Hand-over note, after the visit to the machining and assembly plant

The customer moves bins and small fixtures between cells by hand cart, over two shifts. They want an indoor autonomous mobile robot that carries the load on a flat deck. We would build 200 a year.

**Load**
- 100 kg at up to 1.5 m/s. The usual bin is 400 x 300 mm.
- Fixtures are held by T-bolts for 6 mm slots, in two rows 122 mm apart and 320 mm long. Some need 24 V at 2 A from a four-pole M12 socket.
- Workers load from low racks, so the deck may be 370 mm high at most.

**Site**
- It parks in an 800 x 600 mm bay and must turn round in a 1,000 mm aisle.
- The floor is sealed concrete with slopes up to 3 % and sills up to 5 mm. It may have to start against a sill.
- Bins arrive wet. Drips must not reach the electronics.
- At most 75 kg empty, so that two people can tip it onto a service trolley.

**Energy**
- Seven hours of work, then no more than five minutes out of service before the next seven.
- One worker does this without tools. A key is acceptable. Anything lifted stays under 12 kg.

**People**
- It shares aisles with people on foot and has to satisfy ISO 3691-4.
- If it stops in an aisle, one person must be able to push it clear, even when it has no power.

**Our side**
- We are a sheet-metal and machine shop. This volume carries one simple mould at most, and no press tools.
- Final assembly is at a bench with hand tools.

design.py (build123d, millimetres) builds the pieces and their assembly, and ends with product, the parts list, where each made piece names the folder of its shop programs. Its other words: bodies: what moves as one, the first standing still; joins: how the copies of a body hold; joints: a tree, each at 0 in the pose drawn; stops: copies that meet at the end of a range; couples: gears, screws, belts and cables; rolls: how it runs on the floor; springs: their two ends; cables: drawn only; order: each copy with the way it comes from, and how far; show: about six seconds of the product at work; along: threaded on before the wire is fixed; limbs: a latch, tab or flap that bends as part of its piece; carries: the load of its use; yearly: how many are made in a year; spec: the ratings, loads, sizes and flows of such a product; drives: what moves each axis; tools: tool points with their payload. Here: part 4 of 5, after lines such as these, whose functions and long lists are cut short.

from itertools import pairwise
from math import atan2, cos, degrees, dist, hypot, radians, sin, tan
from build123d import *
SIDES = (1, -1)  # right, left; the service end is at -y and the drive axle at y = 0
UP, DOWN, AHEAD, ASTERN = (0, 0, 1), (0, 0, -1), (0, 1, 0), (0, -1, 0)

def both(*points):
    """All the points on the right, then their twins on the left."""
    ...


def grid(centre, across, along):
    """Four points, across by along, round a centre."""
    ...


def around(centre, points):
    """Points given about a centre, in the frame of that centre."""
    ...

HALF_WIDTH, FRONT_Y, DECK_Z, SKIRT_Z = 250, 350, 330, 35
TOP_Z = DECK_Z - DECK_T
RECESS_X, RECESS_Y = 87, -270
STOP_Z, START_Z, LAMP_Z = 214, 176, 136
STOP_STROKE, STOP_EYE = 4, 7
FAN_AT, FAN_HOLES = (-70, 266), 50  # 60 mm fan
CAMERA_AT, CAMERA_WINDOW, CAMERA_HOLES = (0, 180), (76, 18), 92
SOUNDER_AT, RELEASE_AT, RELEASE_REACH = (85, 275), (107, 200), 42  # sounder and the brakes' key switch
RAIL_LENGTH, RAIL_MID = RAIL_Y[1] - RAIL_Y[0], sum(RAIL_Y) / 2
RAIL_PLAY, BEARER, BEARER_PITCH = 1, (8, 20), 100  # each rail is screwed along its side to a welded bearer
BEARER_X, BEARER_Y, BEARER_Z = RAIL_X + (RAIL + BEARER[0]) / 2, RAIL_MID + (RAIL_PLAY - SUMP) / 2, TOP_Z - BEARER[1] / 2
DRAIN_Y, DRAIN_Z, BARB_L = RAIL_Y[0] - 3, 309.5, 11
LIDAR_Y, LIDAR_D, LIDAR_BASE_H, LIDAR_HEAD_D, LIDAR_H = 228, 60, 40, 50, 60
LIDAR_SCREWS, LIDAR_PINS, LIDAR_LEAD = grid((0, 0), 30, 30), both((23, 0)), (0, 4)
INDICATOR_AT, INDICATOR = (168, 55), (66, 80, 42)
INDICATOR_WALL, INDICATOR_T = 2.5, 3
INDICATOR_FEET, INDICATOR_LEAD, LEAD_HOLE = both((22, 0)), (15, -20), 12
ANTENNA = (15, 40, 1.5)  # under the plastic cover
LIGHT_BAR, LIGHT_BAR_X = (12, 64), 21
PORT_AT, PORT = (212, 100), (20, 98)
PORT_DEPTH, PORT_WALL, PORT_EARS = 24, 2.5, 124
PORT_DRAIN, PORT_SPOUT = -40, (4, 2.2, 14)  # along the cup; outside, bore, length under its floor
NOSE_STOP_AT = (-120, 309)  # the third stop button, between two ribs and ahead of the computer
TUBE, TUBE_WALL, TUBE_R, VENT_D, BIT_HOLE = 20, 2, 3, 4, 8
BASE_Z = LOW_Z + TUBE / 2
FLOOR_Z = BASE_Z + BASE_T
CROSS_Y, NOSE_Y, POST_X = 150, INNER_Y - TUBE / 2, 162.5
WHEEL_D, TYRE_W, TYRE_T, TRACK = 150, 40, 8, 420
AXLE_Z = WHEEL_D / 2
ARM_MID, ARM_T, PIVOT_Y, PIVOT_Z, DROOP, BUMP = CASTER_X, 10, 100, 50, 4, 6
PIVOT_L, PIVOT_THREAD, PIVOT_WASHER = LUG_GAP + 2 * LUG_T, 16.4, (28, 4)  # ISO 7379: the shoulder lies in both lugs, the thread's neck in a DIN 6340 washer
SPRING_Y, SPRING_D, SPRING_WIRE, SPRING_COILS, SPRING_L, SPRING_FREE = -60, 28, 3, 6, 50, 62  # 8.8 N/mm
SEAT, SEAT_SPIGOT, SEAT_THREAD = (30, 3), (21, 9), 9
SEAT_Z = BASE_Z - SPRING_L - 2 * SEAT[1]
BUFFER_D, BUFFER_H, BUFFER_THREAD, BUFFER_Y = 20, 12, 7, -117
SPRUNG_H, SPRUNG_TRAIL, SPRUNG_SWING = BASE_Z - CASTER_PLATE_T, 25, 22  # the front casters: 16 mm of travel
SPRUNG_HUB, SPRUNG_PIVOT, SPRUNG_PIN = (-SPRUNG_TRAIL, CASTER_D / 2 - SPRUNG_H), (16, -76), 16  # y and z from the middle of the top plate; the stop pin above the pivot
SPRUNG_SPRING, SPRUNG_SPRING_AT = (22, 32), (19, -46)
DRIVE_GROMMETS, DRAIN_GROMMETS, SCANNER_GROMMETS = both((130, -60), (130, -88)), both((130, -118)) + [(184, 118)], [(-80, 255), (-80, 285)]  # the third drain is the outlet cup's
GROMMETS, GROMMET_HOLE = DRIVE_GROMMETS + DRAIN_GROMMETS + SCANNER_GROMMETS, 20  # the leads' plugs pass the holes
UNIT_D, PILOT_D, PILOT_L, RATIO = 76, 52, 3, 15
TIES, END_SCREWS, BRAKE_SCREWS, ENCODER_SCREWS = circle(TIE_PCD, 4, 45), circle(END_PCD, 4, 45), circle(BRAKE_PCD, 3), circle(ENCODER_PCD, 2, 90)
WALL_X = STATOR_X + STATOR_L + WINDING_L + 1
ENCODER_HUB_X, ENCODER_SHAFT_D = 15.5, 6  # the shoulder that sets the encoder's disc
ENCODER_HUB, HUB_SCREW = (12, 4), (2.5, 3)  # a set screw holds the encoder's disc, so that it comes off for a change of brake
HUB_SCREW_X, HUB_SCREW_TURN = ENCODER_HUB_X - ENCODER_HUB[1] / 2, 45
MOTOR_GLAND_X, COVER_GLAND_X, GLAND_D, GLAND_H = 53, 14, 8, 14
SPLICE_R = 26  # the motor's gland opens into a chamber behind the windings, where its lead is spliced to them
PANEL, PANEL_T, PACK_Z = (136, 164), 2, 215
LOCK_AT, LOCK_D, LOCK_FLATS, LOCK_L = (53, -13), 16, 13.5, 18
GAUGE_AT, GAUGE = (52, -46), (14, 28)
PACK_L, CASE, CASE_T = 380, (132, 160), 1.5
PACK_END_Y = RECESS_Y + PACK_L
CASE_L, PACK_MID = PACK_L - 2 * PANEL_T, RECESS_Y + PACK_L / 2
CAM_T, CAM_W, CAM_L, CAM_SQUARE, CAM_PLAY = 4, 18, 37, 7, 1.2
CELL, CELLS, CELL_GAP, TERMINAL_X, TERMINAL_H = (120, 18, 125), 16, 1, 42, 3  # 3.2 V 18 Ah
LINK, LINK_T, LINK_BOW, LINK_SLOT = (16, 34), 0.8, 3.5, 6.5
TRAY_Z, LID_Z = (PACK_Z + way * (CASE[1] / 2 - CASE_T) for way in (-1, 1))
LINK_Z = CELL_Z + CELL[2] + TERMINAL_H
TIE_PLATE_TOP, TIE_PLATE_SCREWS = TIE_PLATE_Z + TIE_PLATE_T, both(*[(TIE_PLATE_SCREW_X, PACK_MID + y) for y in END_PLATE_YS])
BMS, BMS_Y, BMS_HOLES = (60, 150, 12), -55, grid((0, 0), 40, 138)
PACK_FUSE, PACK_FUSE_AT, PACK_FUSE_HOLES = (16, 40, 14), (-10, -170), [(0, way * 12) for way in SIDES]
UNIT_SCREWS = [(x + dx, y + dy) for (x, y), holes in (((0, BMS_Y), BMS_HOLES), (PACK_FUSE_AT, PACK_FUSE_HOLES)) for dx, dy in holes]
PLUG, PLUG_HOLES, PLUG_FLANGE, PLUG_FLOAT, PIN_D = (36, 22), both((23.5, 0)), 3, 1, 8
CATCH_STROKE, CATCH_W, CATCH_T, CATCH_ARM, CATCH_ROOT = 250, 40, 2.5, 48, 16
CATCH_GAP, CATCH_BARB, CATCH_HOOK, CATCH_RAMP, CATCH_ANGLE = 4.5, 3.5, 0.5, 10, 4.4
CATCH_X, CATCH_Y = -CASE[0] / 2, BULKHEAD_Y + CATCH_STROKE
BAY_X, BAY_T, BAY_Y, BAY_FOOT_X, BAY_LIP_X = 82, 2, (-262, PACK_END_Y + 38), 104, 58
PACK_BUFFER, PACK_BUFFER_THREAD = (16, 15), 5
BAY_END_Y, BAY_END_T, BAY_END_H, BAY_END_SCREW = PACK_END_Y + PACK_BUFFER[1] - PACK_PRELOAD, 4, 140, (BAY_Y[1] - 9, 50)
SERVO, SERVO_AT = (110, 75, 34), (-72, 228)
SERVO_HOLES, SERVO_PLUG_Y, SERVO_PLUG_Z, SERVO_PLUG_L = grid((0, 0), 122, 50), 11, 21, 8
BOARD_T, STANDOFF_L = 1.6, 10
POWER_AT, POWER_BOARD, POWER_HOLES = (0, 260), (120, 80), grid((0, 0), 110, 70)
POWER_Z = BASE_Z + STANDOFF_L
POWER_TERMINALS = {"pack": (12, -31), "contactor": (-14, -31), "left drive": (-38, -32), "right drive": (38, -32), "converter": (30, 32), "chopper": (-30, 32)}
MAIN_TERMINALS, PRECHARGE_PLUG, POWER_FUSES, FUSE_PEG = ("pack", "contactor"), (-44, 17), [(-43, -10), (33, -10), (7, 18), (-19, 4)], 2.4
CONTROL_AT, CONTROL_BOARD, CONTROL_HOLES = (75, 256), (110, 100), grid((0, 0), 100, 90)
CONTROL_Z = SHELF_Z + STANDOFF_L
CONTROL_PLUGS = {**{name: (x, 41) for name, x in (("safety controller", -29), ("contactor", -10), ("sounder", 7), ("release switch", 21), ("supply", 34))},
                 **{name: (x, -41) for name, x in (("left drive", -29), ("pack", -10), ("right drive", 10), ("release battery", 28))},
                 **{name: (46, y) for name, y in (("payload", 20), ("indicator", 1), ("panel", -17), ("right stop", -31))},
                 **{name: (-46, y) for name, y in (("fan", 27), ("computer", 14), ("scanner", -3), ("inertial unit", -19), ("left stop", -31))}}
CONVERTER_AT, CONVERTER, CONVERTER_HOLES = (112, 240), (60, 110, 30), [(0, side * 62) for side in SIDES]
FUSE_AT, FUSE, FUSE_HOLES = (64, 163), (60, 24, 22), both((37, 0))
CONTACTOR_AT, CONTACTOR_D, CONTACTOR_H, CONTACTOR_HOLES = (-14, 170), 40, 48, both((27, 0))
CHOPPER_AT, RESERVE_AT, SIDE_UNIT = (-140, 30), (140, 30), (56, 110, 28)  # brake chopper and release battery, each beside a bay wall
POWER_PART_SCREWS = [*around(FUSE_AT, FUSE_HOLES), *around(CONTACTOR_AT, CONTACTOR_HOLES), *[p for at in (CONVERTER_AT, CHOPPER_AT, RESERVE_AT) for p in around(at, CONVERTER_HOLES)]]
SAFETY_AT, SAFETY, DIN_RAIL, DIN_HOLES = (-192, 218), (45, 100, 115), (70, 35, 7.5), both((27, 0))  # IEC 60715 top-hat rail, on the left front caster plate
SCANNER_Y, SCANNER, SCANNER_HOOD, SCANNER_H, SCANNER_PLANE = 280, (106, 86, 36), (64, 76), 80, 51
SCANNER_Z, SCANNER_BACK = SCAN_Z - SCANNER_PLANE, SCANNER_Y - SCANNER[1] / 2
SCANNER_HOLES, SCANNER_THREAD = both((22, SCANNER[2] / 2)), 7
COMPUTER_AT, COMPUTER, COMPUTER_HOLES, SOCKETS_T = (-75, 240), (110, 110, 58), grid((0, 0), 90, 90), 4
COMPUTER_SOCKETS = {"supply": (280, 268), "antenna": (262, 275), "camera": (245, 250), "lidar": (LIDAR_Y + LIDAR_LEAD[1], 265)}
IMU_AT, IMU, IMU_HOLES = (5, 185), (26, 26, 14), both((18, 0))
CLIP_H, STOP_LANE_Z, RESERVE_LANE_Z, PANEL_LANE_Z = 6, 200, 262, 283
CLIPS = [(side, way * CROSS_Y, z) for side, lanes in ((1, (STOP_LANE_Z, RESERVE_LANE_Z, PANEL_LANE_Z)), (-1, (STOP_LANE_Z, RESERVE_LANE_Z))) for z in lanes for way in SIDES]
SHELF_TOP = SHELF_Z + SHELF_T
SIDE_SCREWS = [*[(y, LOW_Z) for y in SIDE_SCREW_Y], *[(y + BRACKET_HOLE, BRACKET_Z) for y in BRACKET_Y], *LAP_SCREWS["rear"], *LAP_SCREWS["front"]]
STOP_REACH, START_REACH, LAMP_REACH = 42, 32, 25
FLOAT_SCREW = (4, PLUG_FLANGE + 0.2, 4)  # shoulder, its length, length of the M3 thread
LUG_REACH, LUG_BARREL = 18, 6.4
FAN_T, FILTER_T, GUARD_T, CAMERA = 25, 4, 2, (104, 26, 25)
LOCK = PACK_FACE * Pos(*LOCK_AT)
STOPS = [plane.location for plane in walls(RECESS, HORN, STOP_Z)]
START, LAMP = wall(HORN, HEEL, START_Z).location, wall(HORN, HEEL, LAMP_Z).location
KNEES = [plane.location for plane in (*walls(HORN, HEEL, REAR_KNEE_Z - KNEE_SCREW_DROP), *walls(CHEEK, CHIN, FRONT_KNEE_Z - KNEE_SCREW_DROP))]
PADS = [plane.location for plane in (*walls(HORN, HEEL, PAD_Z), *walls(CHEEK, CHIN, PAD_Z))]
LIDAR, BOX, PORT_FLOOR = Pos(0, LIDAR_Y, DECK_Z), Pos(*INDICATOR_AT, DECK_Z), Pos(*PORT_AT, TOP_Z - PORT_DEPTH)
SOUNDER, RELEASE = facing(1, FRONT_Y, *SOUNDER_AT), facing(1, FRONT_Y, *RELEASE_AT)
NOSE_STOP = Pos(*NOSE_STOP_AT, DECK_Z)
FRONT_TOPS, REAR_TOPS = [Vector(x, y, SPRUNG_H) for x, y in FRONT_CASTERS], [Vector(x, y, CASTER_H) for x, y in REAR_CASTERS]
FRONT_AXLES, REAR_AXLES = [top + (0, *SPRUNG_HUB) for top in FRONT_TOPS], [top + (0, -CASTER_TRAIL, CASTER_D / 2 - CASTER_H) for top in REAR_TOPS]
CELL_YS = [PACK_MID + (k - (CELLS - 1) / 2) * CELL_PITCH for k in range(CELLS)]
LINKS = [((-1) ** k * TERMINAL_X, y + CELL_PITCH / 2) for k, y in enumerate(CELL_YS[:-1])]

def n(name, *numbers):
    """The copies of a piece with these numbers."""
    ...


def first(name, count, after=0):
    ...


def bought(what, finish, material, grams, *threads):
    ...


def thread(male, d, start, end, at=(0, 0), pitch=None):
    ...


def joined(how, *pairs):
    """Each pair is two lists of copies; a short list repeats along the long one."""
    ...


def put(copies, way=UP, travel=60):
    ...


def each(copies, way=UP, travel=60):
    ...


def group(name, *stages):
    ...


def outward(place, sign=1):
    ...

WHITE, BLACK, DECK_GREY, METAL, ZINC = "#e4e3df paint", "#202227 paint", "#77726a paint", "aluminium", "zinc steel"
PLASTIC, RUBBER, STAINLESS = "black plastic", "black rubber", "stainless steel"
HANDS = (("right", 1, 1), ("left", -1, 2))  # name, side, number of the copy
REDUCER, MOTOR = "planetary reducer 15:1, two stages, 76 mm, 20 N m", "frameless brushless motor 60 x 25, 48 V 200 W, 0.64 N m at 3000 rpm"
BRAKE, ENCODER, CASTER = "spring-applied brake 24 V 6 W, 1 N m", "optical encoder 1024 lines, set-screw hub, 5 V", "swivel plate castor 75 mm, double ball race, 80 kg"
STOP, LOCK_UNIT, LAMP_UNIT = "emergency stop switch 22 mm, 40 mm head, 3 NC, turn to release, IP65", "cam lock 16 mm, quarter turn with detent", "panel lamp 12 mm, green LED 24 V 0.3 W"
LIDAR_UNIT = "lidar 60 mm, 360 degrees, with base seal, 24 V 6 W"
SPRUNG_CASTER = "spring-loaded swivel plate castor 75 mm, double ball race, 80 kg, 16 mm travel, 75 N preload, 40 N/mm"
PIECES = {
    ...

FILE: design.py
    "Pivot screw": bought("shoulder screw ISO 7379 12 x 100, M10", "blackened steel", "steel", 114, thread(True, 10, -PIVOT_L, -PIVOT_L - PIVOT_THREAD)),
    "Pivot washer": bought("hardened washer DIN 6340 10.5 x 28 x 4", "blackened steel", "steel", 16),
    "Slot nut": bought("T-slot nut M5 for slot 6", ZINC, "steel", 4, thread(False, 5, -0.3, -5.6)),
    "Buffer": bought("rubber buffer 20 x 12, steel base tapped M6", RUBBER, "rubber NR", 9, thread(False, 6, 0, BUFFER_THREAD)),
    "Pack buffer": bought("cellular polyurethane buffer 16 x 15, 8 N/mm, steel base tapped M4", "#d9c78f plastic", "foam", 4, thread(False, 4, 0, PACK_BUFFER_THREAD)),
    "Shaft seal": bought("shaft seal DIN 3760 25 x 38 x 7 NBR", RUBBER, "rubber NBR", 8),
    "Preload spring": {**bought("disc spring for ball bearings 25.7 x 14.3 x 0.4, free height 0.9", "blackened steel", "spring steel", 1), "flexible": True},
    "Stub key": bought("parallel key DIN 6885 A 5 x 5 x 14", "steel", "steel", 3),
    "Wheel key": bought("parallel key DIN 6885 A 6 x 6 x 16", "steel", "steel", 4),
    "Reducer ring": bought(REDUCER, "steel", "steel", 780),
    "Reducer carrier": bought(REDUCER, "steel", "steel", 260),
    "Reducer sun": bought(REDUCER, "steel", "steel", 10),
    "Stator": bought(MOTOR, "copper", "steel", 360),
    "Rotor": bought(MOTOR, "nickel", "steel", 135),
    "Brake": bought(BRAKE, ZINC, "steel", 180, *[thread(False, 2.5, 0, 7, p) for p in ENCODER_SCREWS]),
    "Brake disc": bought(BRAKE, "dark grey plastic", "steel", 20),
    "Encoder": bought(ENCODER, PLASTIC, "PBT-GF30", 12),
    "Encoder disc": bought(ENCODER, METAL, "aluminium", 3, {**thread(False, HUB_SCREW[0], 0, 0), **{end: [d / 2, 0, -ENCODER_HUB[1] / 2] for end, d in (("from", ENCODER_HUB[0]), ("to", ENCODER_SHAFT_D))}}),
    "Caster top": bought(CASTER, ZINC, "steel", 220),
    "Caster fork": bought(CASTER, ZINC, "steel", 200),
    "Caster wheel": bought(CASTER, "dark grey plastic", "PA6", 190),
    "Sprung caster top": bought(SPRUNG_CASTER, ZINC, "steel", 220),
    "Sprung caster fork": bought(SPRUNG_CASTER, ZINC, "steel", 280),
    "Sprung caster lever": bought(SPRUNG_CASTER, ZINC, "steel", 130),
    "Sprung caster spring": bought(SPRUNG_CASTER, "#d9c78f plastic", "TPU", 8),
    "Sprung caster wheel": bought(SPRUNG_CASTER, "dark grey plastic", "PA6", 190),
    "Bay socket": bought("drawer connector, floating socket, 2 x 50 A and 4 signals", PLASTIC, "PBT-GF30", 45),
    "Float screw": bought("shoulder screw 4 x 3.2, M3", STAINLESS, "stainless steel", 1, thread(True, 3, 0, -FLOAT_SCREW[2])),
    "Pack plug": bought("drawer connector, pack half, 2 x 50 A and 4 signals", PLASTIC, "PBT-GF30", 35),
    "Servo drive": bought("servo drive 20 to 80 V, 10 A, 20 A peak, CAN, two-channel safe torque off", "dark grey paint", "aluminium", 380),
    "Main fuse": bought("fuse holder with 25 A 80 V fuse", PLASTIC, "PA6-GF30", 55),
    "Contactor": bought("contactor 50 A 80 V with mirror contact, coil 24 V 2 W", PLASTIC, "PBT-GF30", 160),
    "Brake chopper": bought("brake chopper with resistor and NC thermal switch, opens at 60 V, 15 A peak", "dark grey paint", "aluminium", 300),
    "Release battery": bought("NiMH standby battery 24 V 0.8 Ah with charger and fuse", PLASTIC, "ABS", 330),
    "Release switch": bought("key switch 22 mm, flush, spring return, 2 changeover and 2 NC, 24 V 2 A", STAINLESS, "stainless steel", 45, thread(True, 22, 0, -14, pitch=1.5)),
    "Converter": bought("DC converter 48 V to 24 V 150 W", METAL, "aluminium", 380),
    "Top-hat rail": bought("top-hat rail 35 x 7.5, 70 long", ZINC, "steel", 24),
    "Safety controller": bought("safety controller 24 V 4 W, PL e, sixteen safe inputs, test output, six make contacts 60 V 2 A, with rail clip", "yellow plastic", "PA6", 340),
    "Safety scanner": bought("safety laser scanner 24 V 4 W, PL d, 3 m protective field, OSSD pair, inputs for two encoders", "yellow paint", "aluminium", 670,
                             *[{**thread(False, 4, 0, 0), "from": [x, -SCANNER[1] / 2, z], "to": [x, SCANNER_THREAD - SCANNER[1] / 2, z]} for x, z in SCANNER_HOLES]),
    "Computer": bought("navigation computer with GPU, 24 V 30 W", "dark grey paint", "aluminium", 850, *[thread(False, 4, 0, 8, p) for p in COMPUTER_HOLES]),
    "Inertial unit": bought("inertial unit, CAN, 24 V 0.5 W", "orange paint", "aluminium", 20),
    "Stop button": bought(STOP, "dark grey plastic", "PA6", 35, thread(True, 22, 0, -14, pitch=1.5)),
    "Stop head": bought(STOP, "#e8452f plastic", "PA6", 15),
    "Ring nut": bought("ring nut M22 x 1.5", PLASTIC, "PA6", 2, thread(False, 22, 0, 5, pitch=1.5)),
    "Start button": bought("push button switch 19 mm, 2 NO, 24 V 2 A", STAINLESS, "stainless steel", 24, thread(True, 19, 0, -14, pitch=1)),
    "Start nut": bought("panel nut M19 x 1", "nickel", "brass", 4, thread(False, 19, 0, 3, pitch=1)),
    "Lamp": bought(LAMP_UNIT, "chrome", "brass", 9, thread(True, 12, 0, -14, pitch=1)),
    "Lamp lens": bought(LAMP_UNIT, "#a8e84a plastic", "PC", 1),
    "Panel nut": bought("panel nut M12 x 1", "nickel", "brass", 2, thread(False, 12, 0, 3, pitch=1)),
    "Filter": bought("fan filter 60 mm", PLASTIC, "PP", 8),
    "Fan": bought("fan 60 x 25, 24 V 2 W, with M4 inserts", PLASTIC, "PBT-GF30", 60, *[thread(False, 4, *span, p) for span in ((0, 10), (FAN_T, FAN_T - 10)) for p in grid((0, 0), FAN_HOLES, FAN_HOLES)]),
    "Finger guard": bought("finger guard 60 mm", PLASTIC, "ABS", 5),
    "Camera": bought("depth camera, USB, 5 V 3 W", PLASTIC, "aluminium", 95, *[thread(False, 3, 0, 6, p) for p in both((CAMERA_HOLES / 2, 0))]),
    "Sounder": bought("panel sounder 22 mm, 24 V 0.5 W", PLASTIC, "PA6", 18, thread(True, 22, 0, -14, pitch=1.5)),
    "Antenna": bought("self-adhesive Wi-Fi antenna 15 x 40", PLASTIC, "FR4", 3),
    "Lidar": bought(LIDAR_UNIT, "#2b2c33 paint", "aluminium", 190, *[thread(False, 3, 0, 7, p) for p in LIDAR_SCREWS]),
    "Lidar window": bought(LIDAR_UNIT, PLASTIC, "PC", 40),
    "Light bar": bought("LED light bar, green, 24 V 1 W", "#b4d890 plastic", "PC", 9),
    "Payload socket": bought("panel socket M12, 4 poles, 24 V 4 A", "blackened steel", "brass", 14, thread(True, 12, 0, -14, pitch=1)),
    "Handle": bought("bridge handle, 117 centres, for M6", "#2c2c2e plastic", "PA6-GF30", 62),
    "Charge gauge": bought("self-adhesive charge gauge, four LEDs, 3.3 V", "#7c8470 plastic", "PET", 2),
    "Lock": bought(LOCK_UNIT, "nickel", "zinc", 14, thread(True, LOCK_D, 0, -12, pitch=1)),
    "Lock barrel": bought(LOCK_UNIT, "blackened steel", "zinc", 13, thread(False, 4, -LOCK_L - CAM_T + 0.1, 8 - LOCK_L)),
    "Lock nut": bought("panel nut M16 x 1", "nickel", "brass", 3, thread(False, LOCK_D, 0, 3, pitch=1)),
    "Cell": bought("prismatic LiFePO4 cell 3.2 V 18 Ah, 120 x 18 x 125", "#2f6fb8 plastic", "aluminium", 470, *[thread(False, 4, CELL[2] + TERMINAL_H, CELL[2] + TERMINAL_H - 6, p) for p in both((TERMINAL_X, 0))]),
    "Ring lug": bought("crimp ring terminal 4 mm2, M4", "tin", "copper", 2),
    "Pack fuse": bought("blade fuse holder with 30 A 80 V fuse", PLASTIC, "PA6-GF30", 18, *[thread(False, 3, 0, PACK_FUSE[2], p) for p in PACK_FUSE_HOLES]),
    "Management unit": bought("battery management unit 16S 40 A with protection, thermistor, high-side switch, wake input and CAN", "dark grey paint", "aluminium", 190, *[thread(False, 3, 0, BMS[2], p) for p in BMS_HOLES]),
}

BODIES = {"frame": []}
for hand, side, k in HANDS:
    pair, four = (k, k + 2), 4 * (k - 1)
    BODIES[f"{hand} arm"] = [
        *[f"{name}-{k}" for name in ("Swing arm", "Pivot tube", "Spring seat", "Seat screw", "Bearing housing", "Outer spacer", "Shaft seal", "Reducer ring",
                                     "Motor housing", "Stator", "Preload spring", "End shield", "Brake", "Encoder", "Motor cover")],
        *[copy for name in ("Wheel bearing outer ring", "Motor bearing outer ring", "Dowel", "Gland") for copy in n(name, *pair)],
        *first("Pivot bush", 2, 2 * k - 2), *first("Encoder screw", 2, 2 * k - 2), *first("Brake screw", 3, 3 * k - 3), *first("Tie screw", 4, four), *first("Motor cover screw", 4, four)]
    BODIES[f"{hand} wheel"] = [*[f"{name}-{k}" for name in ("Axle", "Stub key", "Wheel key", "Inner spacer", "Seal sleeve", "Wheel hub", "Tyre", "End washer", "Wheel screw", "Reducer carrier")],
                               *n("Wheel bearing inner ring", *pair)]
    BODIES[f"{hand} rotor"] = [*[f"{name}-{k}" for name in ("Rotor shaft", "Rotor", "Reducer sun", "Sun screw", "Brake disc", "Encoder disc", "Hub screw")], *n("Motor bearing inner ring", *pair)]
    BODIES[f"{hand} stop"] = n("Stop head", k)
    BODIES[f"front {hand} fork"], BODIES[f"front {hand} lever"] = n("Sprung caster fork", k) + n("Sprung caster spring", k), n("Sprung caster lever", k)
    BODIES[f"front {hand} caster"], BODIES[f"rear {hand} fork"], BODIES[f"rear {hand} caster"] = n("Sprung caster wheel", k), n("Caster fork", k), n("Caster wheel", k)
CORNERS = [f"{end} {hand}" for end in ("front", "rear") for hand, side, k in HANDS]
BODIES["pack"] = [*[f"{name}-1" for name in ("Pack tray", "Pack lid", "Pack panel", "Pack end", "Handle", "Charge gauge", "Lock", "Lock nut", "Pack plug", "Catch", "Floor pad", "Tie plate", "Management unit", "Pack fuse")],
                  *[copy for name in ("Plug nut", "Connector screw", "Handle nut", "Handle screw", "Catch nut", "Catch screw", "Side pad", "Top pad", "End plate", "Ring lug") for copy in first(name, 2)],
                  *[copy for name in ("Corner block", "Case screw", "Panel screw", "End plate screw") for copy in first(name, 8)], *first("Tie plate screw", 4), *first("Unit screw", len(UNIT_SCREWS)),
                  *first("Cell", CELLS), *first("Cell pad", CELLS + 1), *first("Cell link", CELLS - 1), *first("Pole screw", 2 * CELLS)]
BODIES["nose stop"] = n("Stop head", 3)
BODIES["lock"] = ["Lock barrel-1", "Cam-1", "Cam washer-1", "Cam screw-1"]

FACETS = ["Right rear facet-1", "Left rear facet-1", "Right front facet-1", "Left front facet-1"]
BAY_WALLS = [f"{hand} bay wall-1" for count in (3, 4) for hand in ("Right", "Left") for _ in range(count)]
JOINS = [
    # The frame and the swing arms are MIG welded in jigs and coated afterwards; the gutters are seal welded all round.
    *joined("weld", (first("Side rail", 4), first("Cross tube", 2)), (n("Side rail", 2, 4) + first("Brace", 2), ["Cross tube-3"]), (first("Brace", 2), first("Top rail", 2)),
            *[([f"Front caster plate-{k}"], [f"Side rail-{2 * k - 1}", "Cross tube-1", "Front tube-1", "Base plate-1"]) for k in (1, 2)],
            *[([f"Rear caster plate-{k}"], n("Cross tube", 2, 3)) for k in (1, 2)],
            (n("Base plate", 1), [*first("Side rail", 4), *first("Cross tube", 3), "Front tube-1", "Bulkhead-1", *first("Outer lug", 2), *first("Inner lug", 2)]),
            (n("Cross tube", 1), first("Outer lug", 2) + first("Inner lug", 2)),
            (first("Post", 6), ["Cross tube-1", "Cross tube-2", "Front tube-1"]), (first("Post", 6), n("Top rail", 1, 1, 1, 2, 2, 2)),
            *[(first("Top rail", 2), [rib]) for rib in ("Rail rib-1", "Rail rib-2", "Hatch rib-1", "Front rib-1")], (n("Strut", 1), ["Rail rib-1", "Bulkhead-1"]),
            *[([bar], first("Rail rib", 2)) for bar in ("Spine-1", *first("Rail bearer", 2), *first("Rail gutter", 2))], (first("Rail gutter", 2), first("Rail bearer", 2)),
            (first("Skin bracket", 4), n("Top rail", 1, 1, 2, 2)), (n("Post", 1, 4, 3, 6), first("Ledge", 2)), (first("Pivot tube", 2), first("Swing arm", 2))),
    *joined("crimp", (first("Side rivet nut", 8), n("Side rail", 1, 1, 2, 2, 3, 3, 4, 4)), (first("Front rivet nut", 4), ["Front tube-1"] * 2 + ["Front rib-1"] * 2),
            (first("Deck rivet nut", 8), [*n("Top rail", 1, 1, 1, 2, 2, 2), *n("Hatch rib", 1, 1)])),
    *joined("press", (first("Reducer carrier", 2), first("Axle", 2))),
    # The keys are h9 in P9 keyways: tapped home and kept in by their hubs; they are drawn size on size
    *joined("press", (first("Pivot bush", 4), n("Pivot tube", 1, 1, 2, 2)), (first("Wheel bearing outer ring", 4), first("Bearing housing", 2)), (first("Wheel bearing inner ring", 4), first("Axle", 2)),
            (first("Shaft seal", 2), first("Bearing housing", 2)), (first("Stub key", 2) + first("Wheel key", 2), first("Axle", 2)),
            (first("Dowel", 4), first("Bearing housing", 2) + first("Motor housing", 2)), (first("Motor bearing outer ring", 2), first("Motor housing", 2)),
            (first("Motor bearing inner ring", 4), first("Rotor shaft", 2)),
            (first("Standoff", 8), ["Base plate-1"] * 4 + ["Shelf-1"] * 4), (first("Shelf clinch nut", 2), ["Shelf-1"]), (first("Lap nut", 8), ["Rear skin-1"] * 4 + ["Front skin-1"] * 4),
            (first("Bay nut", 14), BAY_WALLS), (first("Plug nut", 2), ["Pack end-1"]), (first("Catch nut", 2), ["Pack tray-1", "Pack lid-1"]),
            (first("Deck stud", 10), ["Deck-1"]), (first("Knee nut", 4), FACETS), (first("Lidar pin", 2), ["Lidar plate-1"]), (["Lamp lens-1"], ["Lamp-1"]), (first("Handle nut", 2), ["Pack panel-1"])),
    # Stator and rotor are set in retaining compound; pads, clips, seal, gauge and antenna have an adhesive back.
    *joined("glue", (first("Stator", 2), first("Motor housing", 2)), (first("Rotor", 2), first("Rotor shaft", 2)), (first("Corner pad", 4), n("Rear skin", 1, 1) + n("Front skin", 1, 1)),
            ([*first("Light bar", 2), "Antenna-1"], ["Indicator cover-1"]), (first("Cable clip", len(CLIPS)), n("Post", 1, 2, 1, 2, 1, 2, 4, 5, 4, 5)), (["Charge gauge-1"], ["Pack panel-1"]), (first("Top pad", 2), ["Pack lid-1"]),
            (["Floor pad-1", *first("Side pad", 2)], ["Pack tray-1"]), (first("Cell pad", CELLS + 1), [*first("Cell", CELLS), "End plate-1"]),
            (["Hatch seal-1"], ["Lidar plate-1"])),
    *joined("overmould", (first("Tyre", 2), first("Wheel hub", 2))),
    *joined("snap", (first("Grommet", len(GROMMETS)), ["Base plate-1"]), (["Deck grommet-1"], ["Deck-1"])),
    *joined("clamp", (["Safety controller-1"], ["Top-hat rail-1"])),  # by its own spring clip
]

# The rear casters are rigid and stand under the deck's rear edge: 100 kg on that edge lifts the nose by about 1 mm at the worst.
# The load's centre belongs within 100 mm of the deck's middle. There it sinks the nose on its springs by 0.4 to 0.9 degrees, and so presses the drive wheels harder.
# Each drive wheel has 22.5 N/mm, 7 mm of droop and 10 mm of bump. It carries 220 N when empty and 265 to 315 N with 100 kg; laden, it keeps 190 N or more when one caster stands 4 mm high.
# From rest a 6 mm step asks 370 N with the load at the deck's middle and 460 N with it 100 mm ahead; at a friction of 0.6 the tyres pass 440 and 490 N, and the motors give 480 N.
JOINTS, STOPS_AT, COUPLES, DRIVES, SPRINGS = [], [], [], [], []
for hand, side, k in HANDS:
    hub, across = [side * TRACK / 2, 0, AXLE_Z], [-1, 0, 0]  # a positive turn drives forward
    JOINTS += [
        {"name": f"{hand} swing", "type": "hinge", "on": "frame", "moves": f"{hand} arm", "at": [side * ARM_MID, PIVOT_Y, PIVOT_Z], "axis": across, "range": [-DROOP, BUMP]},
        {"name": f"{hand} wheel", "type": "hinge", "on": f"{hand} arm", "moves": f"{hand} wheel", "at": hub, "axis": across},
        {"name": f"{hand} rotor", "type": "hinge", "on": f"{hand} arm", "moves": f"{hand} rotor", "at": [side * WALL_X, 0, AXLE_Z], "axis": across},
        {"name": f"{hand} stop", "type": "slide", "on": "frame", "moves": f"{hand} stop", "at": list(STOPS[k - 1].position), "axis": outward(STOPS[k - 1], -1), "range": [0, STOP_STROKE],
         "holds_by": [f"Stop button-{k}", f"Stop head-{k}"]}]
    STOPS_AT += [{"joint": f"{hand} swing", "at": at, "between": [f"Swing arm-{k}", f"Buffer-{number}"]} for at, number in ((BUMP, k), (-DROOP, k + 2))]
    STOPS_AT += [{"joint": f"{hand} stop", "at": at, "between": [f"Stop head-{k}", f"Stop button-{k}"]} for at in (0, STOP_STROKE)]
    COUPLES += [{"follows": f"{hand} rotor", "drive": f"{hand} wheel", "ratio": RATIO, "between": [f"Reducer sun-{k}", f"Reducer carrier-{k}"], "unit": True}]
    DRIVES += [{"joint": f"{hand} wheel", "by": [f"Stator-{k}", f"Rotor-{k}"], "rated": 9, "peak": 18, "speed": 1146, "brake": True}]  # 0.64 N m x 15 x 0.94; 1.5 m/s
    front, rear, top = f"front {hand}", f"rear {hand}", FRONT_TOPS[k - 1]
    JOINTS += [
        {"name": f"{front} swivel", "type": "hinge", "on": "frame", "moves": f"{front} fork", "at": list(top - (0, 0, 13)), "axis": UP},
        {"name": f"{front} lever", "type": "hinge", "on": f"{front} fork", "moves": f"{front} lever", "at": list(top + (0, *SPRUNG_PIVOT)), "axis": across, "range": [0, SPRUNG_SWING]},
        {"name": f"{front} caster", "type": "hinge", "on": f"{front} lever", "moves": f"{front} caster", "at": list(FRONT_AXLES[k - 1]), "axis": across},
        {"name": f"{rear} swivel", "type": "hinge", "on": "frame", "moves": f"{rear} fork", "at": list(REAR_TOPS[k - 1] - (0, 0, 13)), "axis": UP},
        {"name": f"{rear} caster", "type": "hinge", "on": f"{rear} fork", "moves": f"{rear} caster", "at": list(REAR_AXLES[k - 1]), "axis": across}]
    STOPS_AT += [{"joint": f"{front} lever", "at": at, "between": [f"Sprung caster lever-{k}", f"Sprung caster fork-{k}"]} for at in (0, SPRUNG_SWING)]
    SPRINGS += [{"copy": f"Coil spring-{k}", "from": [f"{hand} arm", [side * ARM_MID, SPRING_Y, SEAT_Z + SEAT[1]]], "to": ["frame", [side * ARM_MID, SPRING_Y, BASE_Z - SEAT[1]]]},
                {"copy": f"Sprung caster spring-{k}", "from": [f"{front} lever", list(top + (0, *SPRUNG_SPRING_AT))], "to": [f"{front} fork", list(top + (0, *SPRUNG_SPRING_AT) + (0, SPRUNG_SPRING[1], 0))]}]
JOINTS += [{"name": "nose stop", "type": "slide", "on": "frame", "moves": "nose stop", "at": list(NOSE_STOP.position), "axis": outward(NOSE_STOP, -1), "range": [0, STOP_STROKE],
            "holds_by": ["Stop button-3", "Stop head-3"]}]
STOPS_AT += [{"joint": "nose stop", "at": at, "between": ["Stop head-3", "Stop button-3"]} for at in (0, STOP_STROKE)]
JOINTS += [{"name": "pack", "type": "slide", "on": "frame", "moves": "pack", "at": [0, PACK_MID, PACK_Z], "axis": ASTERN, "range": [0, PACK_L], "comes_out": True, "after": {"lock": 90, "catch": CATCH_ANGLE}},
           {"name": "lock", "type": "hinge", "on": "pack", "moves": "lock", "at": list(LOCK.position), "axis": AHEAD, "range": [0, 90], "holds_by": ["Lock-1", "Lock barrel-1"]}]
STOPS_AT += [{"joint": "lock", "at": at, "between": ["Lock barrel-1", "Lock-1"]} for at in (0, 90)] + [{"joint": "pack", "at": 0, "between": ["Pack end-1", "Pack buffer-1"]}]

CATCH_HINGE = Vector(CATCH_X - CATCH_GAP - CATCH_T / 2, CATCH_Y - CATCH_ARM + 2, PACK_Z)
LIMBS = [{"name": "catch", "of": "Catch-1", "at": list(CATCH_HINGE), "axis": DOWN, "range": [0, CATCH_ANGLE],
          "box": [list(CATCH_HINGE - (2 * CATCH_BARB, 0, CATCH_W)), list(CATCH_HINGE + (CATCH_T, CATCH_ARM + CATCH_RAMP, CATCH_W))]}]

RIGHT, LEFT = (1, 0, 0), (-1, 0, 0)


def drive_module(hand, side, k):
    """The bench work on one drive module, then its way into the frame."""
    out, inward, keyway = (side, 0, 0), (-side, 0, 0), (0, 0, side)
    key = (0, cos(radians(HUB_SCREW_TURN)), side * sin(radians(HUB_SCREW_TURN)))

    def one(name, way, travel=60, number=k):
        return put(f"{name}-{number}", way, travel)

    def bearing(name, number, way):
        return put([f"{name} bearing outer ring-{number}", f"{name} bearing inner ring-{number}"], way, 70)

    return [
        group(f"{hand} arm", one("Swing arm", UP), one("Pivot tube", out), one("Pivot bush", out, 30, 2 * k - 1), one("Pivot bush", inward, 30, 2 * k), one("Spring seat", UP), one("Seat screw", UP)),
        group(f"{hand} rotor", one("Rotor shaft", UP), one("Rotor", inward, 90), bearing("Motor", k, out), bearing("Motor", k + 2, inward)),
        group(f"{hand} motor", one("Motor housing", UP), one("Dowel", out, 30, k + 2), one("Stator", inward), put(f"@{hand} rotor", inward, 90), one("Preload spring", inward), one("End shield", inward),
              put([f"Brake-{k}", f"Brake disc-{k}"], inward), put(first("Brake screw", 3, 3 * k - 3), inward), put([f"Encoder-{k}", f"Encoder disc-{k}"], inward),
              put(first("Encoder screw", 2, 2 * k - 2), inward), one("Hub screw", key, 30), one("Motor cover", inward), put(first("Motor cover screw", 4, 4 * k - 4), inward), put(n("Gland", k, k + 2), ASTERN, 30),
              one("Reducer sun", out), one("Sun screw", out)),
        group(f"{hand} module", one("Bearing housing", UP), one("Dowel", inward, 30), one("Shaft seal", inward, 70), bearing("Wheel", k + 2, inward), one("Outer spacer", inward), one("Inner spacer", inward),
              bearing("Wheel", k, inward), one("Axle", inward, 110), one("Stub key", keyway, 50), put(f"@{hand} arm", out, 120),
              put([f"Reducer ring-{k}", f"Reducer carrier-{k}"], inward), put(f"@{hand} motor", inward),  # the axle is turned until the planets take the sun
              put(first("Tie screw", 4, 4 * k - 4), out, 90), one("Seal sleeve", out), one("Wheel key", keyway, 50)),
        one("Buffer", DOWN), one("Buffer screw", UP), one("Spring seat", DOWN, number=k + 2), one("Seat screw", DOWN, number=k + 2), one("Coil spring", DOWN),
        put(f"@{hand} module", DOWN, 200), one("Pivot screw", out, 130), one("Pivot washer", inward, 25), one("Pivot nut", inward, 25),
        group(f"{hand} stop bracket", one("Stop bracket", UP), one("Buffer", UP, 20, k + 2), one("Buffer screw", DOWN, 20, k + 2)), put(f"@{hand} stop bracket", DOWN, 100), put(first("Bracket screw", 2, 2 * k - 2), DOWN, 80),
        group(f"{hand} wheel", one("Wheel hub", UP), one("Tyre", out)), put(f"@{hand} wheel", out, 80), one("End washer", out), one("Wheel screw", out)]

def panel_part(copies, nut, place):
    return [put(copies, outward(place)), put(nut, outward(place, -1), 45)]


# Every screw of the running gear, the casters, the lock's cam and the cell poles is set with medium threadlocker; glands are set with thread sealant, and the load stops are bedded in sealant.
ORDER = [
    # Frame; it is coated before its rivet nuts go in
    put("Base plate-1"), put(first("Standoff", 4), DOWN, 15), put(first("Cross tube", 3), DOWN), put("Front tube-1", DOWN), put(first("Side rail", 4), DOWN),
    put(first("Outer lug", 2) + first("Inner lug", 2), DOWN, 80),
    put(first("Front caster plate", 2) + first("Rear caster plate", 2), DOWN, 80), put("Bulkhead-1", ASTERN),
    put(first("Post", 6) + first("Brace", 2)), put(first("Ledge", 2), UP, 120), put(first("Top rail", 2)), put(["Rail rib-1", "Rail rib-2", "Hatch rib-1", "Front rib-1"]),
    *[step for hand, side, k in HANDS for step in (group(f"{hand} trough", put(f"Rail bearer-{k}"), put(f"Rail gutter-{k}", DOWN)), put(f"@{hand} trough"))],
    put(["Strut-1", "Spine-1"]), put(first("Skin bracket", 4)),
    put(first("Side rivet nut", 4), RIGHT, 20), put(first("Side rivet nut", 4, 4), LEFT, 20), put(first("Front rivet nut", 4), AHEAD, 20), put(first("Deck rivet nut", 8), UP, 20),
    put(first("Grommet", len(GROMMETS)), UP, 20), put([*first("Cable clip", 6), "Hose barb-1"], RIGHT, 20), put([*first("Cable clip", 4, 6), "Hose barb-2"], LEFT, 20),
    # Running gear
    *[step for hand in HANDS for step in drive_module(*hand)],
    *[put([f"Sprung caster {part}-{k}" for part in ("top", "fork", "lever", "spring", "wheel")], DOWN, 130) for k in (1, 2)],
    *[put([f"Caster {part}-{k}" for part in ("top", "fork", "wheel")], DOWN, 110) for k in (1, 2)], put(first("Caster screw", 16), DOWN, 110),
    put(first("Wheel cover", 2)), put(first("Wheel cover screw", 4)),
    # Bay
    {"put": n("Guide", 1, 2), "path": [[0, 0, 20], [0, 620, 0]]}, put(first("Guide screw", 6), UP, 30),
    *[step for hand, side, k in HANDS for step in (
        group(f"{hand} bay wall", put(f"{hand.title()} bay wall-1"), put(first("Bay nut", 3, 3 * k - 3), UP, 10), put(first("Bay nut", 4, 4 * k + 2), (-side, 0, 0), 10),
              put(f"Top guide-{k}", DOWN, 30), put(first("Guide screw", 3, 3 * k + 3), DOWN, 30)), put(f"@{hand} bay wall", AHEAD, 620))],
    put(first("Bay foot screw", 6), UP, 30),
    group("bay end", put("Bay end-1"), put(first("Guide pin", 2) + first("Pack buffer", 2) + ["Bay socket-1"], ASTERN, 30), put(first("Float screw", 2), ASTERN, 30),
          put(first("Pin screw", 2) + first("Pack buffer screw", 2), AHEAD, 30)),
    put("@bay end", AHEAD, 270), put(n("Bay end screw", 1, 2), RIGHT, 30), put(n("Bay end screw", 3, 4), LEFT, 30),
    # Electrics
    {"put": ["Main fuse-1", "Contactor-1"], "path": [[0, 0, 20], [0, 240, 0]]}, put(["Converter-1", "Top-hat rail-1", "Power board-1"], UP, 40),
    *[{"put": [copy], "path": [[0, 0, 45], [side * 160, 0, 0]]} for copy, side in zip(("Release battery-1", "Brake chopper-1"), SIDES)],
    {"put": first("Power part screw", len(POWER_PART_SCREWS)) + first("Board screw", 4), "path": [[0, 0, 60], [0, 420, 0]]}, put(first("Top-hat screw", 2), UP, 40),
    *[step for k, way in ((1, RIGHT), (2, LEFT)) for step in (put(f"Servo drive-{k}", way, 180), put(first("Servo screw", 4, 4 * k - 4), way, 180))],
    put("Safety controller-1", LEFT, 80),  # it is hooked on from above and snaps home
    group("scanner", put("Safety scanner-1"), put("Scanner hanger-1", ASTERN), put(first("Scanner screw", 2), ASTERN)), put("@scanner", DOWN, 100), put(first("Scanner screw", 2, 2), DOWN, 100),
    group("shelf", put("Shelf-1"), put(first("Standoff", 4, 4) + first("Shelf clinch nut", 2), DOWN, 20), put(["Computer-1", "Inertial unit-1", "Control board-1"]),
          put(first("Computer screw", 4), DOWN, 30), put(first("Inertial screw", 2) + first("Board screw", 4, 4))),
    put("@shelf", AHEAD, 200), put(first("Shelf screw", 4), UP, 100),
    *[step for hand, side, k in HANDS for step in (
        group(f"{hand} rail", put(f"Deck rail-{k}"), put(first("Slot nut", 4, 4 * k - 4), AHEAD, RAIL_LENGTH)), put(f"@{hand} rail"), put(first("Rail screw", 4, 4 * k - 4), (side, 0, 0), 30))],
    # Skins; the harness is laid before they go on
    group("rear skin", put("Rear skin-1"), put(n("Lap nut", 1, 2), LEFT, 10), put(n("Lap nut", 3, 4), RIGHT, 10), *[put(f"Corner pad-{k}", outward(PADS[k - 1])) for k in (1, 2)],
          *[step for k in (1, 2) for step in panel_part([f"Stop button-{k}", f"Stop head-{k}"], f"Ring nut-{k}", STOPS[k - 1])],
          *panel_part("Start button-1", "Start nut-1", START), *panel_part(["Lamp-1", "Lamp lens-1"], "Panel nut-1", LAMP)),
    put("@rear skin", ASTERN, 100), put(first("Rear screw", 4), ASTERN),
    group("front skin", put("Front skin-1"), put(n("Lap nut", 5, 6), LEFT, 10), put(n("Lap nut", 7, 8), RIGHT, 10), *[put(f"Corner pad-{k}", outward(PADS[k - 1])) for k in (3, 4)],
          put(["Filter-1", "Camera-1"], ASTERN), put("Fan-1", ASTERN), put("Finger guard-1", ASTERN), put(first("Guard screw", 4), ASTERN), put(first("Fan screw", 4) + first("Camera screw", 2), AHEAD),
          *panel_part("Sounder-1", "Ring nut-3", SOUNDER), *panel_part("Release switch-1", "Ring nut-4", RELEASE)),
    put("@front skin", AHEAD, 100), put(first("Front screw", 4), AHEAD),
    put("Right skin-1", RIGHT), put(first("Side screw", len(SIDE_SCREWS)), RIGHT), put("Left skin-1", LEFT), put(first("Side screw", len(SIDE_SCREWS), len(SIDE_SCREWS)), LEFT),
    # Deck
    *[group(name.lower()[:-2], put(name), put(f"Knee nut-{k}", outward(KNEES[k - 1], -1), 10)) for k, name in enumerate(FACETS, 1)],
    group("indicator", put("Indicator cover-1"), put([*first("Light bar", 2), "Antenna-1"], DOWN)),
    group("port", put("Port cup-1"), *panel_part("Payload socket-1", "Panel nut-2", PORT_FLOOR)),
    group("deck", put("Deck-1"), put(first("Deck stud", 10), UP, 20), *each([f"@{name.lower()[:-2]}" for name in FACETS], DOWN), put("@port", DOWN), put(first("Deck nut", 10), DOWN, 15),
          put(first("Load stop", 2)), put(first("Load stop screw", 4), DOWN), *panel_part(["Stop button-3", "Stop head-3"], "Ring nut-5", NOSE_STOP),
          put("Indicator base-1"), put(first("Indicator foot screw", 2), DOWN), put("Deck grommet-1"), put("@indicator"), put(n("Indicator screw", 1, 2), AHEAD, 20), put(n("Indicator screw", 3, 4), ASTERN, 20)),
    put("@deck", UP, 140), put(first("Deck screw", 6)), *[put(f"Knee screw-{k}", outward(place), 20) for k, place in enumerate(KNEES, 1)],
    group("lidar", put("Lidar plate-1"), put("Hatch seal-1", DOWN, 10), put(first("Lidar pin", 2)), put(["Lidar-1", "Lidar window-1"]), put(first("Lidar screw", 4), DOWN)),
    put("@lidar"), put(first("Hatch screw", 2)),
    # Pack
    group("pack panel", put("Pack panel-1"), put(first("Handle nut", 2), AHEAD, 20), put(first("Corner block", 4), AHEAD), put(first("Panel screw", 4) + ["Handle-1", "Charge gauge-1"], ASTERN),
          put(first("Handle screw", 2), ASTERN), *panel_part(["Lock-1", "Lock barrel-1"], "Lock nut-1", LOCK), *each(["Cam-1", "Cam washer-1", "Cam screw-1"], AHEAD)),
    group("pack end", put("Pack end-1"), put(first("Plug nut", 2), ASTERN, 10), put(first("Corner block", 4, 4), ASTERN), put(first("Panel screw", 4, 4) + ["Pack plug-1"], AHEAD), put(first("Connector screw", 2), AHEAD)),
    group("pack lid", put("Pack lid-1"), put("Catch nut-2", RIGHT, 10), put(first("Top pad", 2), DOWN, 90)),
    group("tie plate", put("Tie plate-1"), put(["Management unit-1", "Pack fuse-1"]), put(first("Unit screw", len(UNIT_SCREWS)), DOWN)),
    # The stack is squeezed to its length in a jig, which holds it until the end plates are screwed to the tray.
    group("stack", put("End plate-2"), *each([copy for k in range(1, CELLS + 1) for copy in (f"Cell pad-{k}", f"Cell-{k}")] + [f"Cell pad-{CELLS + 1}", "End plate-1"], AHEAD),
          put("@tie plate"), put(first("Tie plate screw", 4))),
    group("pack", put("Pack tray-1"), put("Catch nut-1", RIGHT, 10), put(["Floor pad-1", *first("Side pad", 2)], UP, 90), put("@stack", UP, 140),
          put(first("End plate screw", 4), RIGHT), put(first("End plate screw", 4, 4), LEFT),
          put(first("Cell link", CELLS - 1) + first("Ring lug", 2)), put(first("Pole screw", 2 * CELLS)),
          put("@pack panel", UP, 170), put("@pack end", UP, 170), put("@pack lid", UP, 90), put(first("Case screw", 4), RIGHT), put(first("Case screw", 4, 4) + ["Catch-1"], LEFT), put(first("Catch screw", 2), LEFT)),
    put("@pack", ASTERN, PACK_L + 20),  # it goes in with the lock turned open, the catch's ramp riding past the bulkhead, and is locked afterwards
]


# ---- Harness
def cable(d, colour, *corners, body="frame", moving=None):
    """A lead through the corners, each rounded to a little over three diameters. Its first bend may ride on a moving body."""
    corners = [Vector(p) for p in corners]
    ways = [(b - a).normalized() for a, b in pairwise(corners)]
    points = [(corners[0], ways[0])]
    for corner, (a, b) in zip(corners[1:], pairwise(ways)):
        reach = BEND * d * tan(radians(a.get_angle(b) / 2))
        points += [(corner - a * reach, a), (corner + b * reach, b)]
    points.append((corners[-1], ways[-1]))
    return {"d": d, "finish": f"{colour} rubber", "through": [[moving if moving and k < 3 else body, [round(v, 2) for v in p], [round(v, 4) for v in way]] for k, (p, way) in enumerate(points)]}


def terminal(name, pole=0, lead=24):
    """Out of a terminal of the power board: its mouth, and a point straight ahead."""
    (x, y), = around(POWER_AT, [POWER_TERMINALS[name]])
    way = 1 if POWER_TERMINALS[name][1] > 0 else -1
    mouth = MAIN_MOUTH if name in MAIN_TERMINALS else TERMINAL_MOUTH
    return [(x + pole * MAIN_PITCH / 2, y + way * (mouth + run), WIRE_Z) for run in (0, lead)]


def plug(name, z):
    """Up from a plug of the control board to the height at which its lead runs."""
    (x, y), = around(CONTROL_AT, [CONTROL_PLUGS[name]])
    return [(x, y, CONTROL_Z + BOARD_T + PLUG_H), (x, y, z)]


def behind(place, depth, lead=20, x=0):
    """Into the back of a panel part."""
    return [tuple((place * Pos(x, 0, -depth - run)).position) for run in (lead, 0)]


def port(name, x):
    """From x into a socket on the computer's side."""
    return [(at, *COMPUTER_SOCKETS[name]) for at in (x, COMPUTER_AT[0] + COMPUTER[0] / 2 + SOCKETS_T)]


def to_safety(y, z):
    """Across the robot at y, and into the terminals at the safety controller's front end."""
    return [(SAFETY_AT[0], y, z), (SAFETY_AT[0], SAFETY_AT[1] + SAFETY[1] / 2, z)]


def from_scanner(x, y, z):
    """Out of the scanner's side and up through a grommet."""
    return [(-SCANNER[0] / 2, y, SCANNER_LEAD_Z), (x, y, SCANNER_LEAD_Z), (x, y, z)]


def to_stop(side, z, x):
    """Along a lane on the posts, and into the back of a stop button."""
    return [(side * LANE_X, -200, z), (side * 190, -240, STOP_Z + (z - STOP_Z) / 4), *behind(STOPS[(1 - side) // 2], STOP_REACH, x=side * x)]


def sense_wire(x, y):
    """From a link's bow to the plug on the management unit's side; those from afar arch over their neighbours."""
    side, pin = x / TERMINAL_X, BMS_Y + 0.45 * (y - PACK_MID)
    way = [(x, y, SENSE_Z), (side * (BMS[0] / 2 + 8), pin, BMS_Z), (side * BMS[0] / 2, pin, BMS_Z)] if abs(pin - y) > 10 else [(x, y, BMS_Z), (side * BMS[0] / 2, y, BMS_Z)]
    return cable(1.5, "white", (x, y, LINK_Z + LINK_BOW + LINK_T), *way, body="pack")


BEND, MAIN_PITCH, MAIN_MOUTH, TERMINAL_MOUTH, PLUG_H = 3.2, 9.52, 7.8, 5.2, 6.5
WIRE_Z, LANE_X, SOCKET_Y, POLE_X = POWER_Z + BOARD_T + 5, POST_X + TUBE / 2 + CLIP_H, BAY_END_Y + 16, 10
DRIVE_X, DRIVE_FRONT, DRIVE_BELOW = BAY_X + BAY_T + SERVO_PLUG_Z, SERVO_AT[0] + SERVO[0] / 2 + SERVO_PLUG_L, SERVO_AT[1] - SERVO[1] / 2 - SERVO_PLUG_L
BUS_Z, SUPPLY_Z = (SERVO_AT[1] + way * SERVO_PLUG_Y for way in SIDES)
FUSE_ENDS = [[(FUSE_AT[0] + way * 20, FUSE_AT[1], z) for z in (high, FLOOR_Z + FUSE[2])] for way, high in ((1, PACK_Z), (-1, 180))]
SCANNER_LEAD_Z, SAFETY_BACK = SCANNER_Z + SCANNER[2] / 2, SAFETY_AT[1] - SAFETY[1] / 2
CONVERTER_FRONT, FRONT_LANE_Y = CONVERTER_AT[1] + CONVERTER[1] / 2, 330
BAR_Z, (BAR_X, BAR_Y) = DECK_Z + INDICATOR[2] - INDICATOR_WALL - 6, around(INDICATOR_AT, [INDICATOR_LEAD])[0]
ANTENNA_Z = DECK_Z + INDICATOR[2] - INDICATOR_WALL - ANTENNA[2]
PACK_FUSE_BACK, PACK_FUSE_FRONT = (PACK_FUSE_AT[1] + way * PACK_FUSE[1] / 2 for way in (-1, 1))
LUG_Z = LINK_Z + LUG_BARREL / 2
SENSE_Z, PRECHARGE_AT = LID_Z - 5, around(POWER_AT, [PRECHARGE_PLUG])[0]
BMS_Z, BMS_BACK, BMS_FRONT, PLUG_Y, PLUG_TOP = TIE_PLATE_TOP + BMS[2] / 2, BMS_Y - BMS[1] / 2, BMS_Y + BMS[1] / 2, PACK_END_Y - 10, PACK_Z + PLUG[1] / 2

HARNESS = [
    # 51.2 V: socket, main fuse, power board, contactor, converter, chopper
    cable(4.5, "red", (POLE_X, SOCKET_Y, PACK_Z), (POLE_X, 158, PACK_Z), *FUSE_ENDS[0]),
    cable(4.5, "red", *FUSE_ENDS[1][::-1], (12, 178, 176), *terminal("pack", -1, 18)[::-1]),
    cable(4.5, "black", (-POLE_X, SOCKET_Y, PACK_Z), (-POLE_X, 155, PACK_Z), (22, 190, 190), *terminal("pack", 1, 14)[::-1]),
    *[cable(4.5, "red", *terminal("contactor", pole, POWER_AT[1] + POWER_TERMINALS["contactor"][1] - MAIN_MOUTH - CONTACTOR_AT[1] - CONTACTOR_D / 2 - 6)) for pole in SIDES],
    cable(6, "orange", *terminal("converter"), (97, terminal("converter")[1][1], WIRE_Z), (97, CONVERTER_FRONT, WIRE_Z)),
    cable(6, "orange", *terminal("chopper"), (CHOPPER_AT[0], terminal("chopper")[1][1], WIRE_Z), (CHOPPER_AT[0], CHOPPER_AT[1] + SIDE_UNIT[1] / 2, WIRE_Z)),
    # 24 V and signals, from the control board
    cable(5, "grey", *plug("supply", 276), (125, FRONT_LANE_Y, 276), (125, FRONT_LANE_Y, WIRE_Z), (125, CONVERTER_FRONT, WIRE_Z)),
    cable(4, "grey", *plug("computer", 268), *port("supply", 2)),
    cable(3, "grey", *plug("fan", 262), (15, 326, 262), (FAN_AT[0] + 30, 326, 262)),
    cable(3, "grey", *plug("sounder", SOUNDER_AT[1]), *behind(SOUNDER, 24, 14)),
    cable(4, "grey", *plug("payload", 266), (PORT_AT[0], 240, 266), *behind(PORT_FLOOR, 14, 21)),
    cable(6, "grey", *plug("left drive", 275), (40, 157, 275), (-DRIVE_X, 157, 275), (-DRIVE_X, 60, BUS_Z), (-DRIVE_X, DRIVE_FRONT, BUS_Z)),
    cable(6, "grey", *plug("right drive", 275), (DRIVE_X, 165, 275), (DRIVE_X, 60, BUS_Z), (DRIVE_X, DRIVE_FRONT, BUS_Z)),
    cable(4, "grey", *plug("pack", 264), (55, 157, 264), (0, 155, 222), (0, SOCKET_Y, 222)),
    cable(3, "grey", *plug("inertial unit", 283), (*IMU_AT, 283), (*IMU_AT, SHELF_TOP + IMU[2])),
    cable(4, "grey", *plug("release battery", 264), (128, 170, 264), (128, 70, 264), (128, 70, FLOOR_Z + SIDE_UNIT[2])),
    cable(4, "grey", *plug("panel", PANEL_LANE_Z), (LANE_X, 195, PANEL_LANE_Z), (LANE_X, -175, PANEL_LANE_Z), (222, -215, 250), (215, -255, START_Z), *behind(START, START_REACH, x=3)),
    cable(3, "grey", *behind(START, START_REACH, 14, -4)[::-1], *behind(LAMP, LAMP_REACH, 21)),
    cable(4, "grey", *plug("indicator", 292), (BAR_X + 1.7, 210, 292), (BAR_X + 1.7, BAR_Y, 292), (BAR_X + 1.7, BAR_Y, BAR_Z)),
    cable(3, "grey", *[(INDICATOR_AT[0] + side * LIGHT_BAR_X, INDICATOR_AT[1] + 15, BAR_Z - drop) for side, drop in ((1, 0), (1, 14), (-1, 14), (-1, 0))]),
    # Sensors, to the computer
    cable(4.5, "black", (LIDAR_LEAD[0], LIDAR_Y + LIDAR_LEAD[1], DECK_Z), *port("lidar", LIDAR_LEAD[0])),
    cable(4, "black", *[(5, 332, z) for z in (CAMERA_AT[1] + CAMERA[1] / 2, 250)], *port("camera", 5)),
    cable(3, "black", *[(INDICATOR_AT[0], INDICATOR_AT[1] - 10, z) for z in (ANTENNA_Z, 352)], (BAR_X - 2.2, BAR_Y, 346), (BAR_X - 2.2, BAR_Y, 299), (BAR_X - 2.2, 190, 299),
          (25, COMPUTER_SOCKETS["antenna"][0], 299), *port("antenna", 10)),
    # Stop circuit
    cable(5, "yellow", *behind(NOSE_STOP, STOP_REACH)[::-1], *to_safety(NOSE_STOP_AT[1], 240)),
    cable(4, "yellow", (-LANE_X, SAFETY_BACK, STOP_LANE_Z), *to_stop(-1, STOP_LANE_Z, 5)),
    cable(4, "yellow", *to_safety(284, STOP_LANE_Z)[::-1], (LANE_X, 284, STOP_LANE_Z), *to_stop(1, STOP_LANE_Z, 5)),
    cable(3, "yellow", *plug("left stop", RESERVE_LANE_Z), (29, 174, RESERVE_LANE_Z), (-LANE_X, 174, RESERVE_LANE_Z), *to_stop(-1, RESERVE_LANE_Z, -5)),
    cable(3, "yellow", *plug("right stop", RESERVE_LANE_Z), (LANE_X, 190, RESERVE_LANE_Z), *to_stop(1, RESERVE_LANE_Z, -5)),
    cable(5, "yellow", *plug("safety controller", 268), (46, FRONT_LANE_Y, 268), (46, FRONT_LANE_Y, 207), (-60, 305, 189), *to_safety(305, 189)),
    cable(4, "yellow", *plug("contactor", 266), (61, FRONT_LANE_Y, 266), (61, FRONT_LANE_Y, 212), (*CONTACTOR_AT, 212), (*CONTACTOR_AT, FLOOR_Z + CONTACTOR_H)),
    cable(3, "yellow", *[(*PRECHARGE_AT, z) for z in (POWER_Z + BOARD_T + PLUG_H, 168)], (-70, 298, 168), *to_safety(298, 168)),
    cable(4.5, "yellow", *plug("release switch", 266), *[(RELEASE_AT[0], 326, z) for z in (266, RELEASE_AT[1] + 11)]),
    cable(4, "yellow", *behind(RELEASE, RELEASE_REACH, 14)[::-1], (70, 294, 178), *to_safety(294, 178)),
    cable(5, "yellow", *from_scanner(*SCANNER_GROMMETS[1], 157), *to_safety(310, 157)),
    cable(5, "grey", *from_scanner(*SCANNER_GROMMETS[0], 209), (30, FRONT_LANE_Y, 209), (30, FRONT_LANE_Y, 284), *plug("scanner", 284)[::-1]),
    cable(3, "yellow", *[(CHOPPER_AT[0] - 18, CHOPPER_AT[1] + SIDE_UNIT[1] / 2 + run, 150) for run in (0, 25)], *[(SAFETY_AT[0], y, 160) for y in (125, SAFETY_BACK)]),
    # Inside the pack: plus through fuse and management unit, minus straight to the plug, a sense wire from the bow of each link and from both lugs
    cable(4.5, "red", *[(-TERMINAL_X, y, LUG_Z) for y in (CELL_YS[0] - LUG_REACH, -257)], (-POLE_X, -257, BMS_Z), (-POLE_X, PACK_FUSE_BACK, BMS_Z), body="pack"),
    cable(4.5, "red", (-POLE_X, PACK_FUSE_FRONT, BMS_Z), (-POLE_X, BMS_BACK, BMS_Z), body="pack"),
    cable(4.5, "red", (POLE_X, BMS_FRONT, BMS_Z), (POLE_X, PLUG_Y, BMS_Z), (POLE_X, PLUG_Y, PLUG_TOP), body="pack"),
    cable(4.5, "black", *[(-TERMINAL_X, y, LUG_Z) for y in (CELL_YS[-1] + LUG_REACH, PLUG_Y)], (-POLE_X, PLUG_Y, LUG_Z), (-POLE_X, PLUG_Y, PLUG_TOP), body="pack"),
    *[cable(1.5, "white", *[(-TERMINAL_X, y + way * 12, z) for z in (LINK_Z + LUG_BARREL, SENSE_Z)], *[(-22, end + way * run, BMS_Z) for run in (10, 0)], body="pack")
      for way, y, end in ((-1, CELL_YS[0], BMS_BACK), (1, CELL_YS[-1], BMS_FRONT))],
    cable(3, "grey", (0, BMS_FRONT, BMS_Z + 3), (0, PLUG_Y, BMS_Z + 3), (0, PLUG_Y, PLUG_TOP), body="pack"),
    cable(2.5, "grey", *[(GAUGE_AT[0], y, PACK_Z + GAUGE_AT[1]) for y in (RECESS_Y, -260)], (12, -260, PACK_Z + GAUGE_AT[1]), (12, -260, BMS_Z), (12, BMS_BACK, BMS_Z), body="pack"),
    *[sense_wire(x, y) for x, y in LINKS],
    # The outlet cup's drain hose, 5 x 3, grips the last 8 mm of the spout and ends open under the base plate.
    cable(5, "black", *[(PORT_AT[0], PORT_AT[1] + PORT_DRAIN, z) for z in (TOP_Z - PORT_DEPTH - PORT_WALL - PORT_SPOUT[2] + 8, 250)],
          *[(*DRAIN_GROMMETS[2], z) for z in (170, BASE_Z - TUBE)]),
]
for hand, side, k in HANDS:
    HARNESS.append(cable(7, "orange", *terminal(f"{hand} drive"), (side * DRIVE_X, 178, 175), (side * DRIVE_X, 70, SUPPLY_Z), (side * DRIVE_X, DRIVE_FRONT, SUPPLY_Z)))
    # Motor lead, then encoder and brake lead: each leaves the arm across its swing, with a free span up to its grommet.
    for colour, x, start, (hole_x, hole_y) in zip(("orange", "green"), (MOTOR_GLAND_X, COVER_GLAND_X), (SPLICE_R, 16), DRIVE_GROMMETS[2 * k - 2:]):
        HARNESS.append(cable(5, colour, (side * x, -start, AXLE_Z), (side * x, min(hole_y, -69), AXLE_Z), (hole_x, hole_y, AXLE_Z), (hole_x, hole_y, 143),
                             (side * DRIVE_X, hole_y, 168), (side * DRIVE_X, hole_y, DRIVE_BELOW), moving=f"{hand} arm"))
    # The gutter's drain hose, 5 x 3, ends open under the base plate.
    hole_x, hole_y = DRAIN_GROMMETS[k - 1]
    HARNESS.append(cable(5, "black", (side * (BEARER_X + BEARER[0] / 2 + 3), DRAIN_Y, DRAIN_Z), *[(hole_x, DRAIN_Y, z) for z in (DRAIN_Z, 270)], *[(hole_x, hole_y, z) for z in (170, BASE_Z - TUBE)]))

product = {
    "name": "Indoor autonomous mobile robot",
    "yearly": 200,
    "pieces": PIECES,
    "bodies": BODIES,
    "joins": JOINS,
    "joints": JOINTS,
    "stops": STOPS_AT,
    "couples": COUPLES,
    "drives": DRIVES,
    "limbs": LIMBS,
    "springs": SPRINGS,
    # Each drive wheel has its own motor; they roll alike only on a straight run
    "rolls": {"along": AHEAD, "wheels": [*[[f"{hand} wheel", f"Tyre-{k}"] for hand, side, k in HANDS], *[[f"{corner} caster", *BODIES[f"{corner} caster"]] for corner in CORNERS]]},
    "tools": [{"on": "Deck-1", "at": [0, 0, DECK_Z], "payload_kg": 100}],
    "carries": [{"on": ["Deck-1"], "newtons": 1000}],
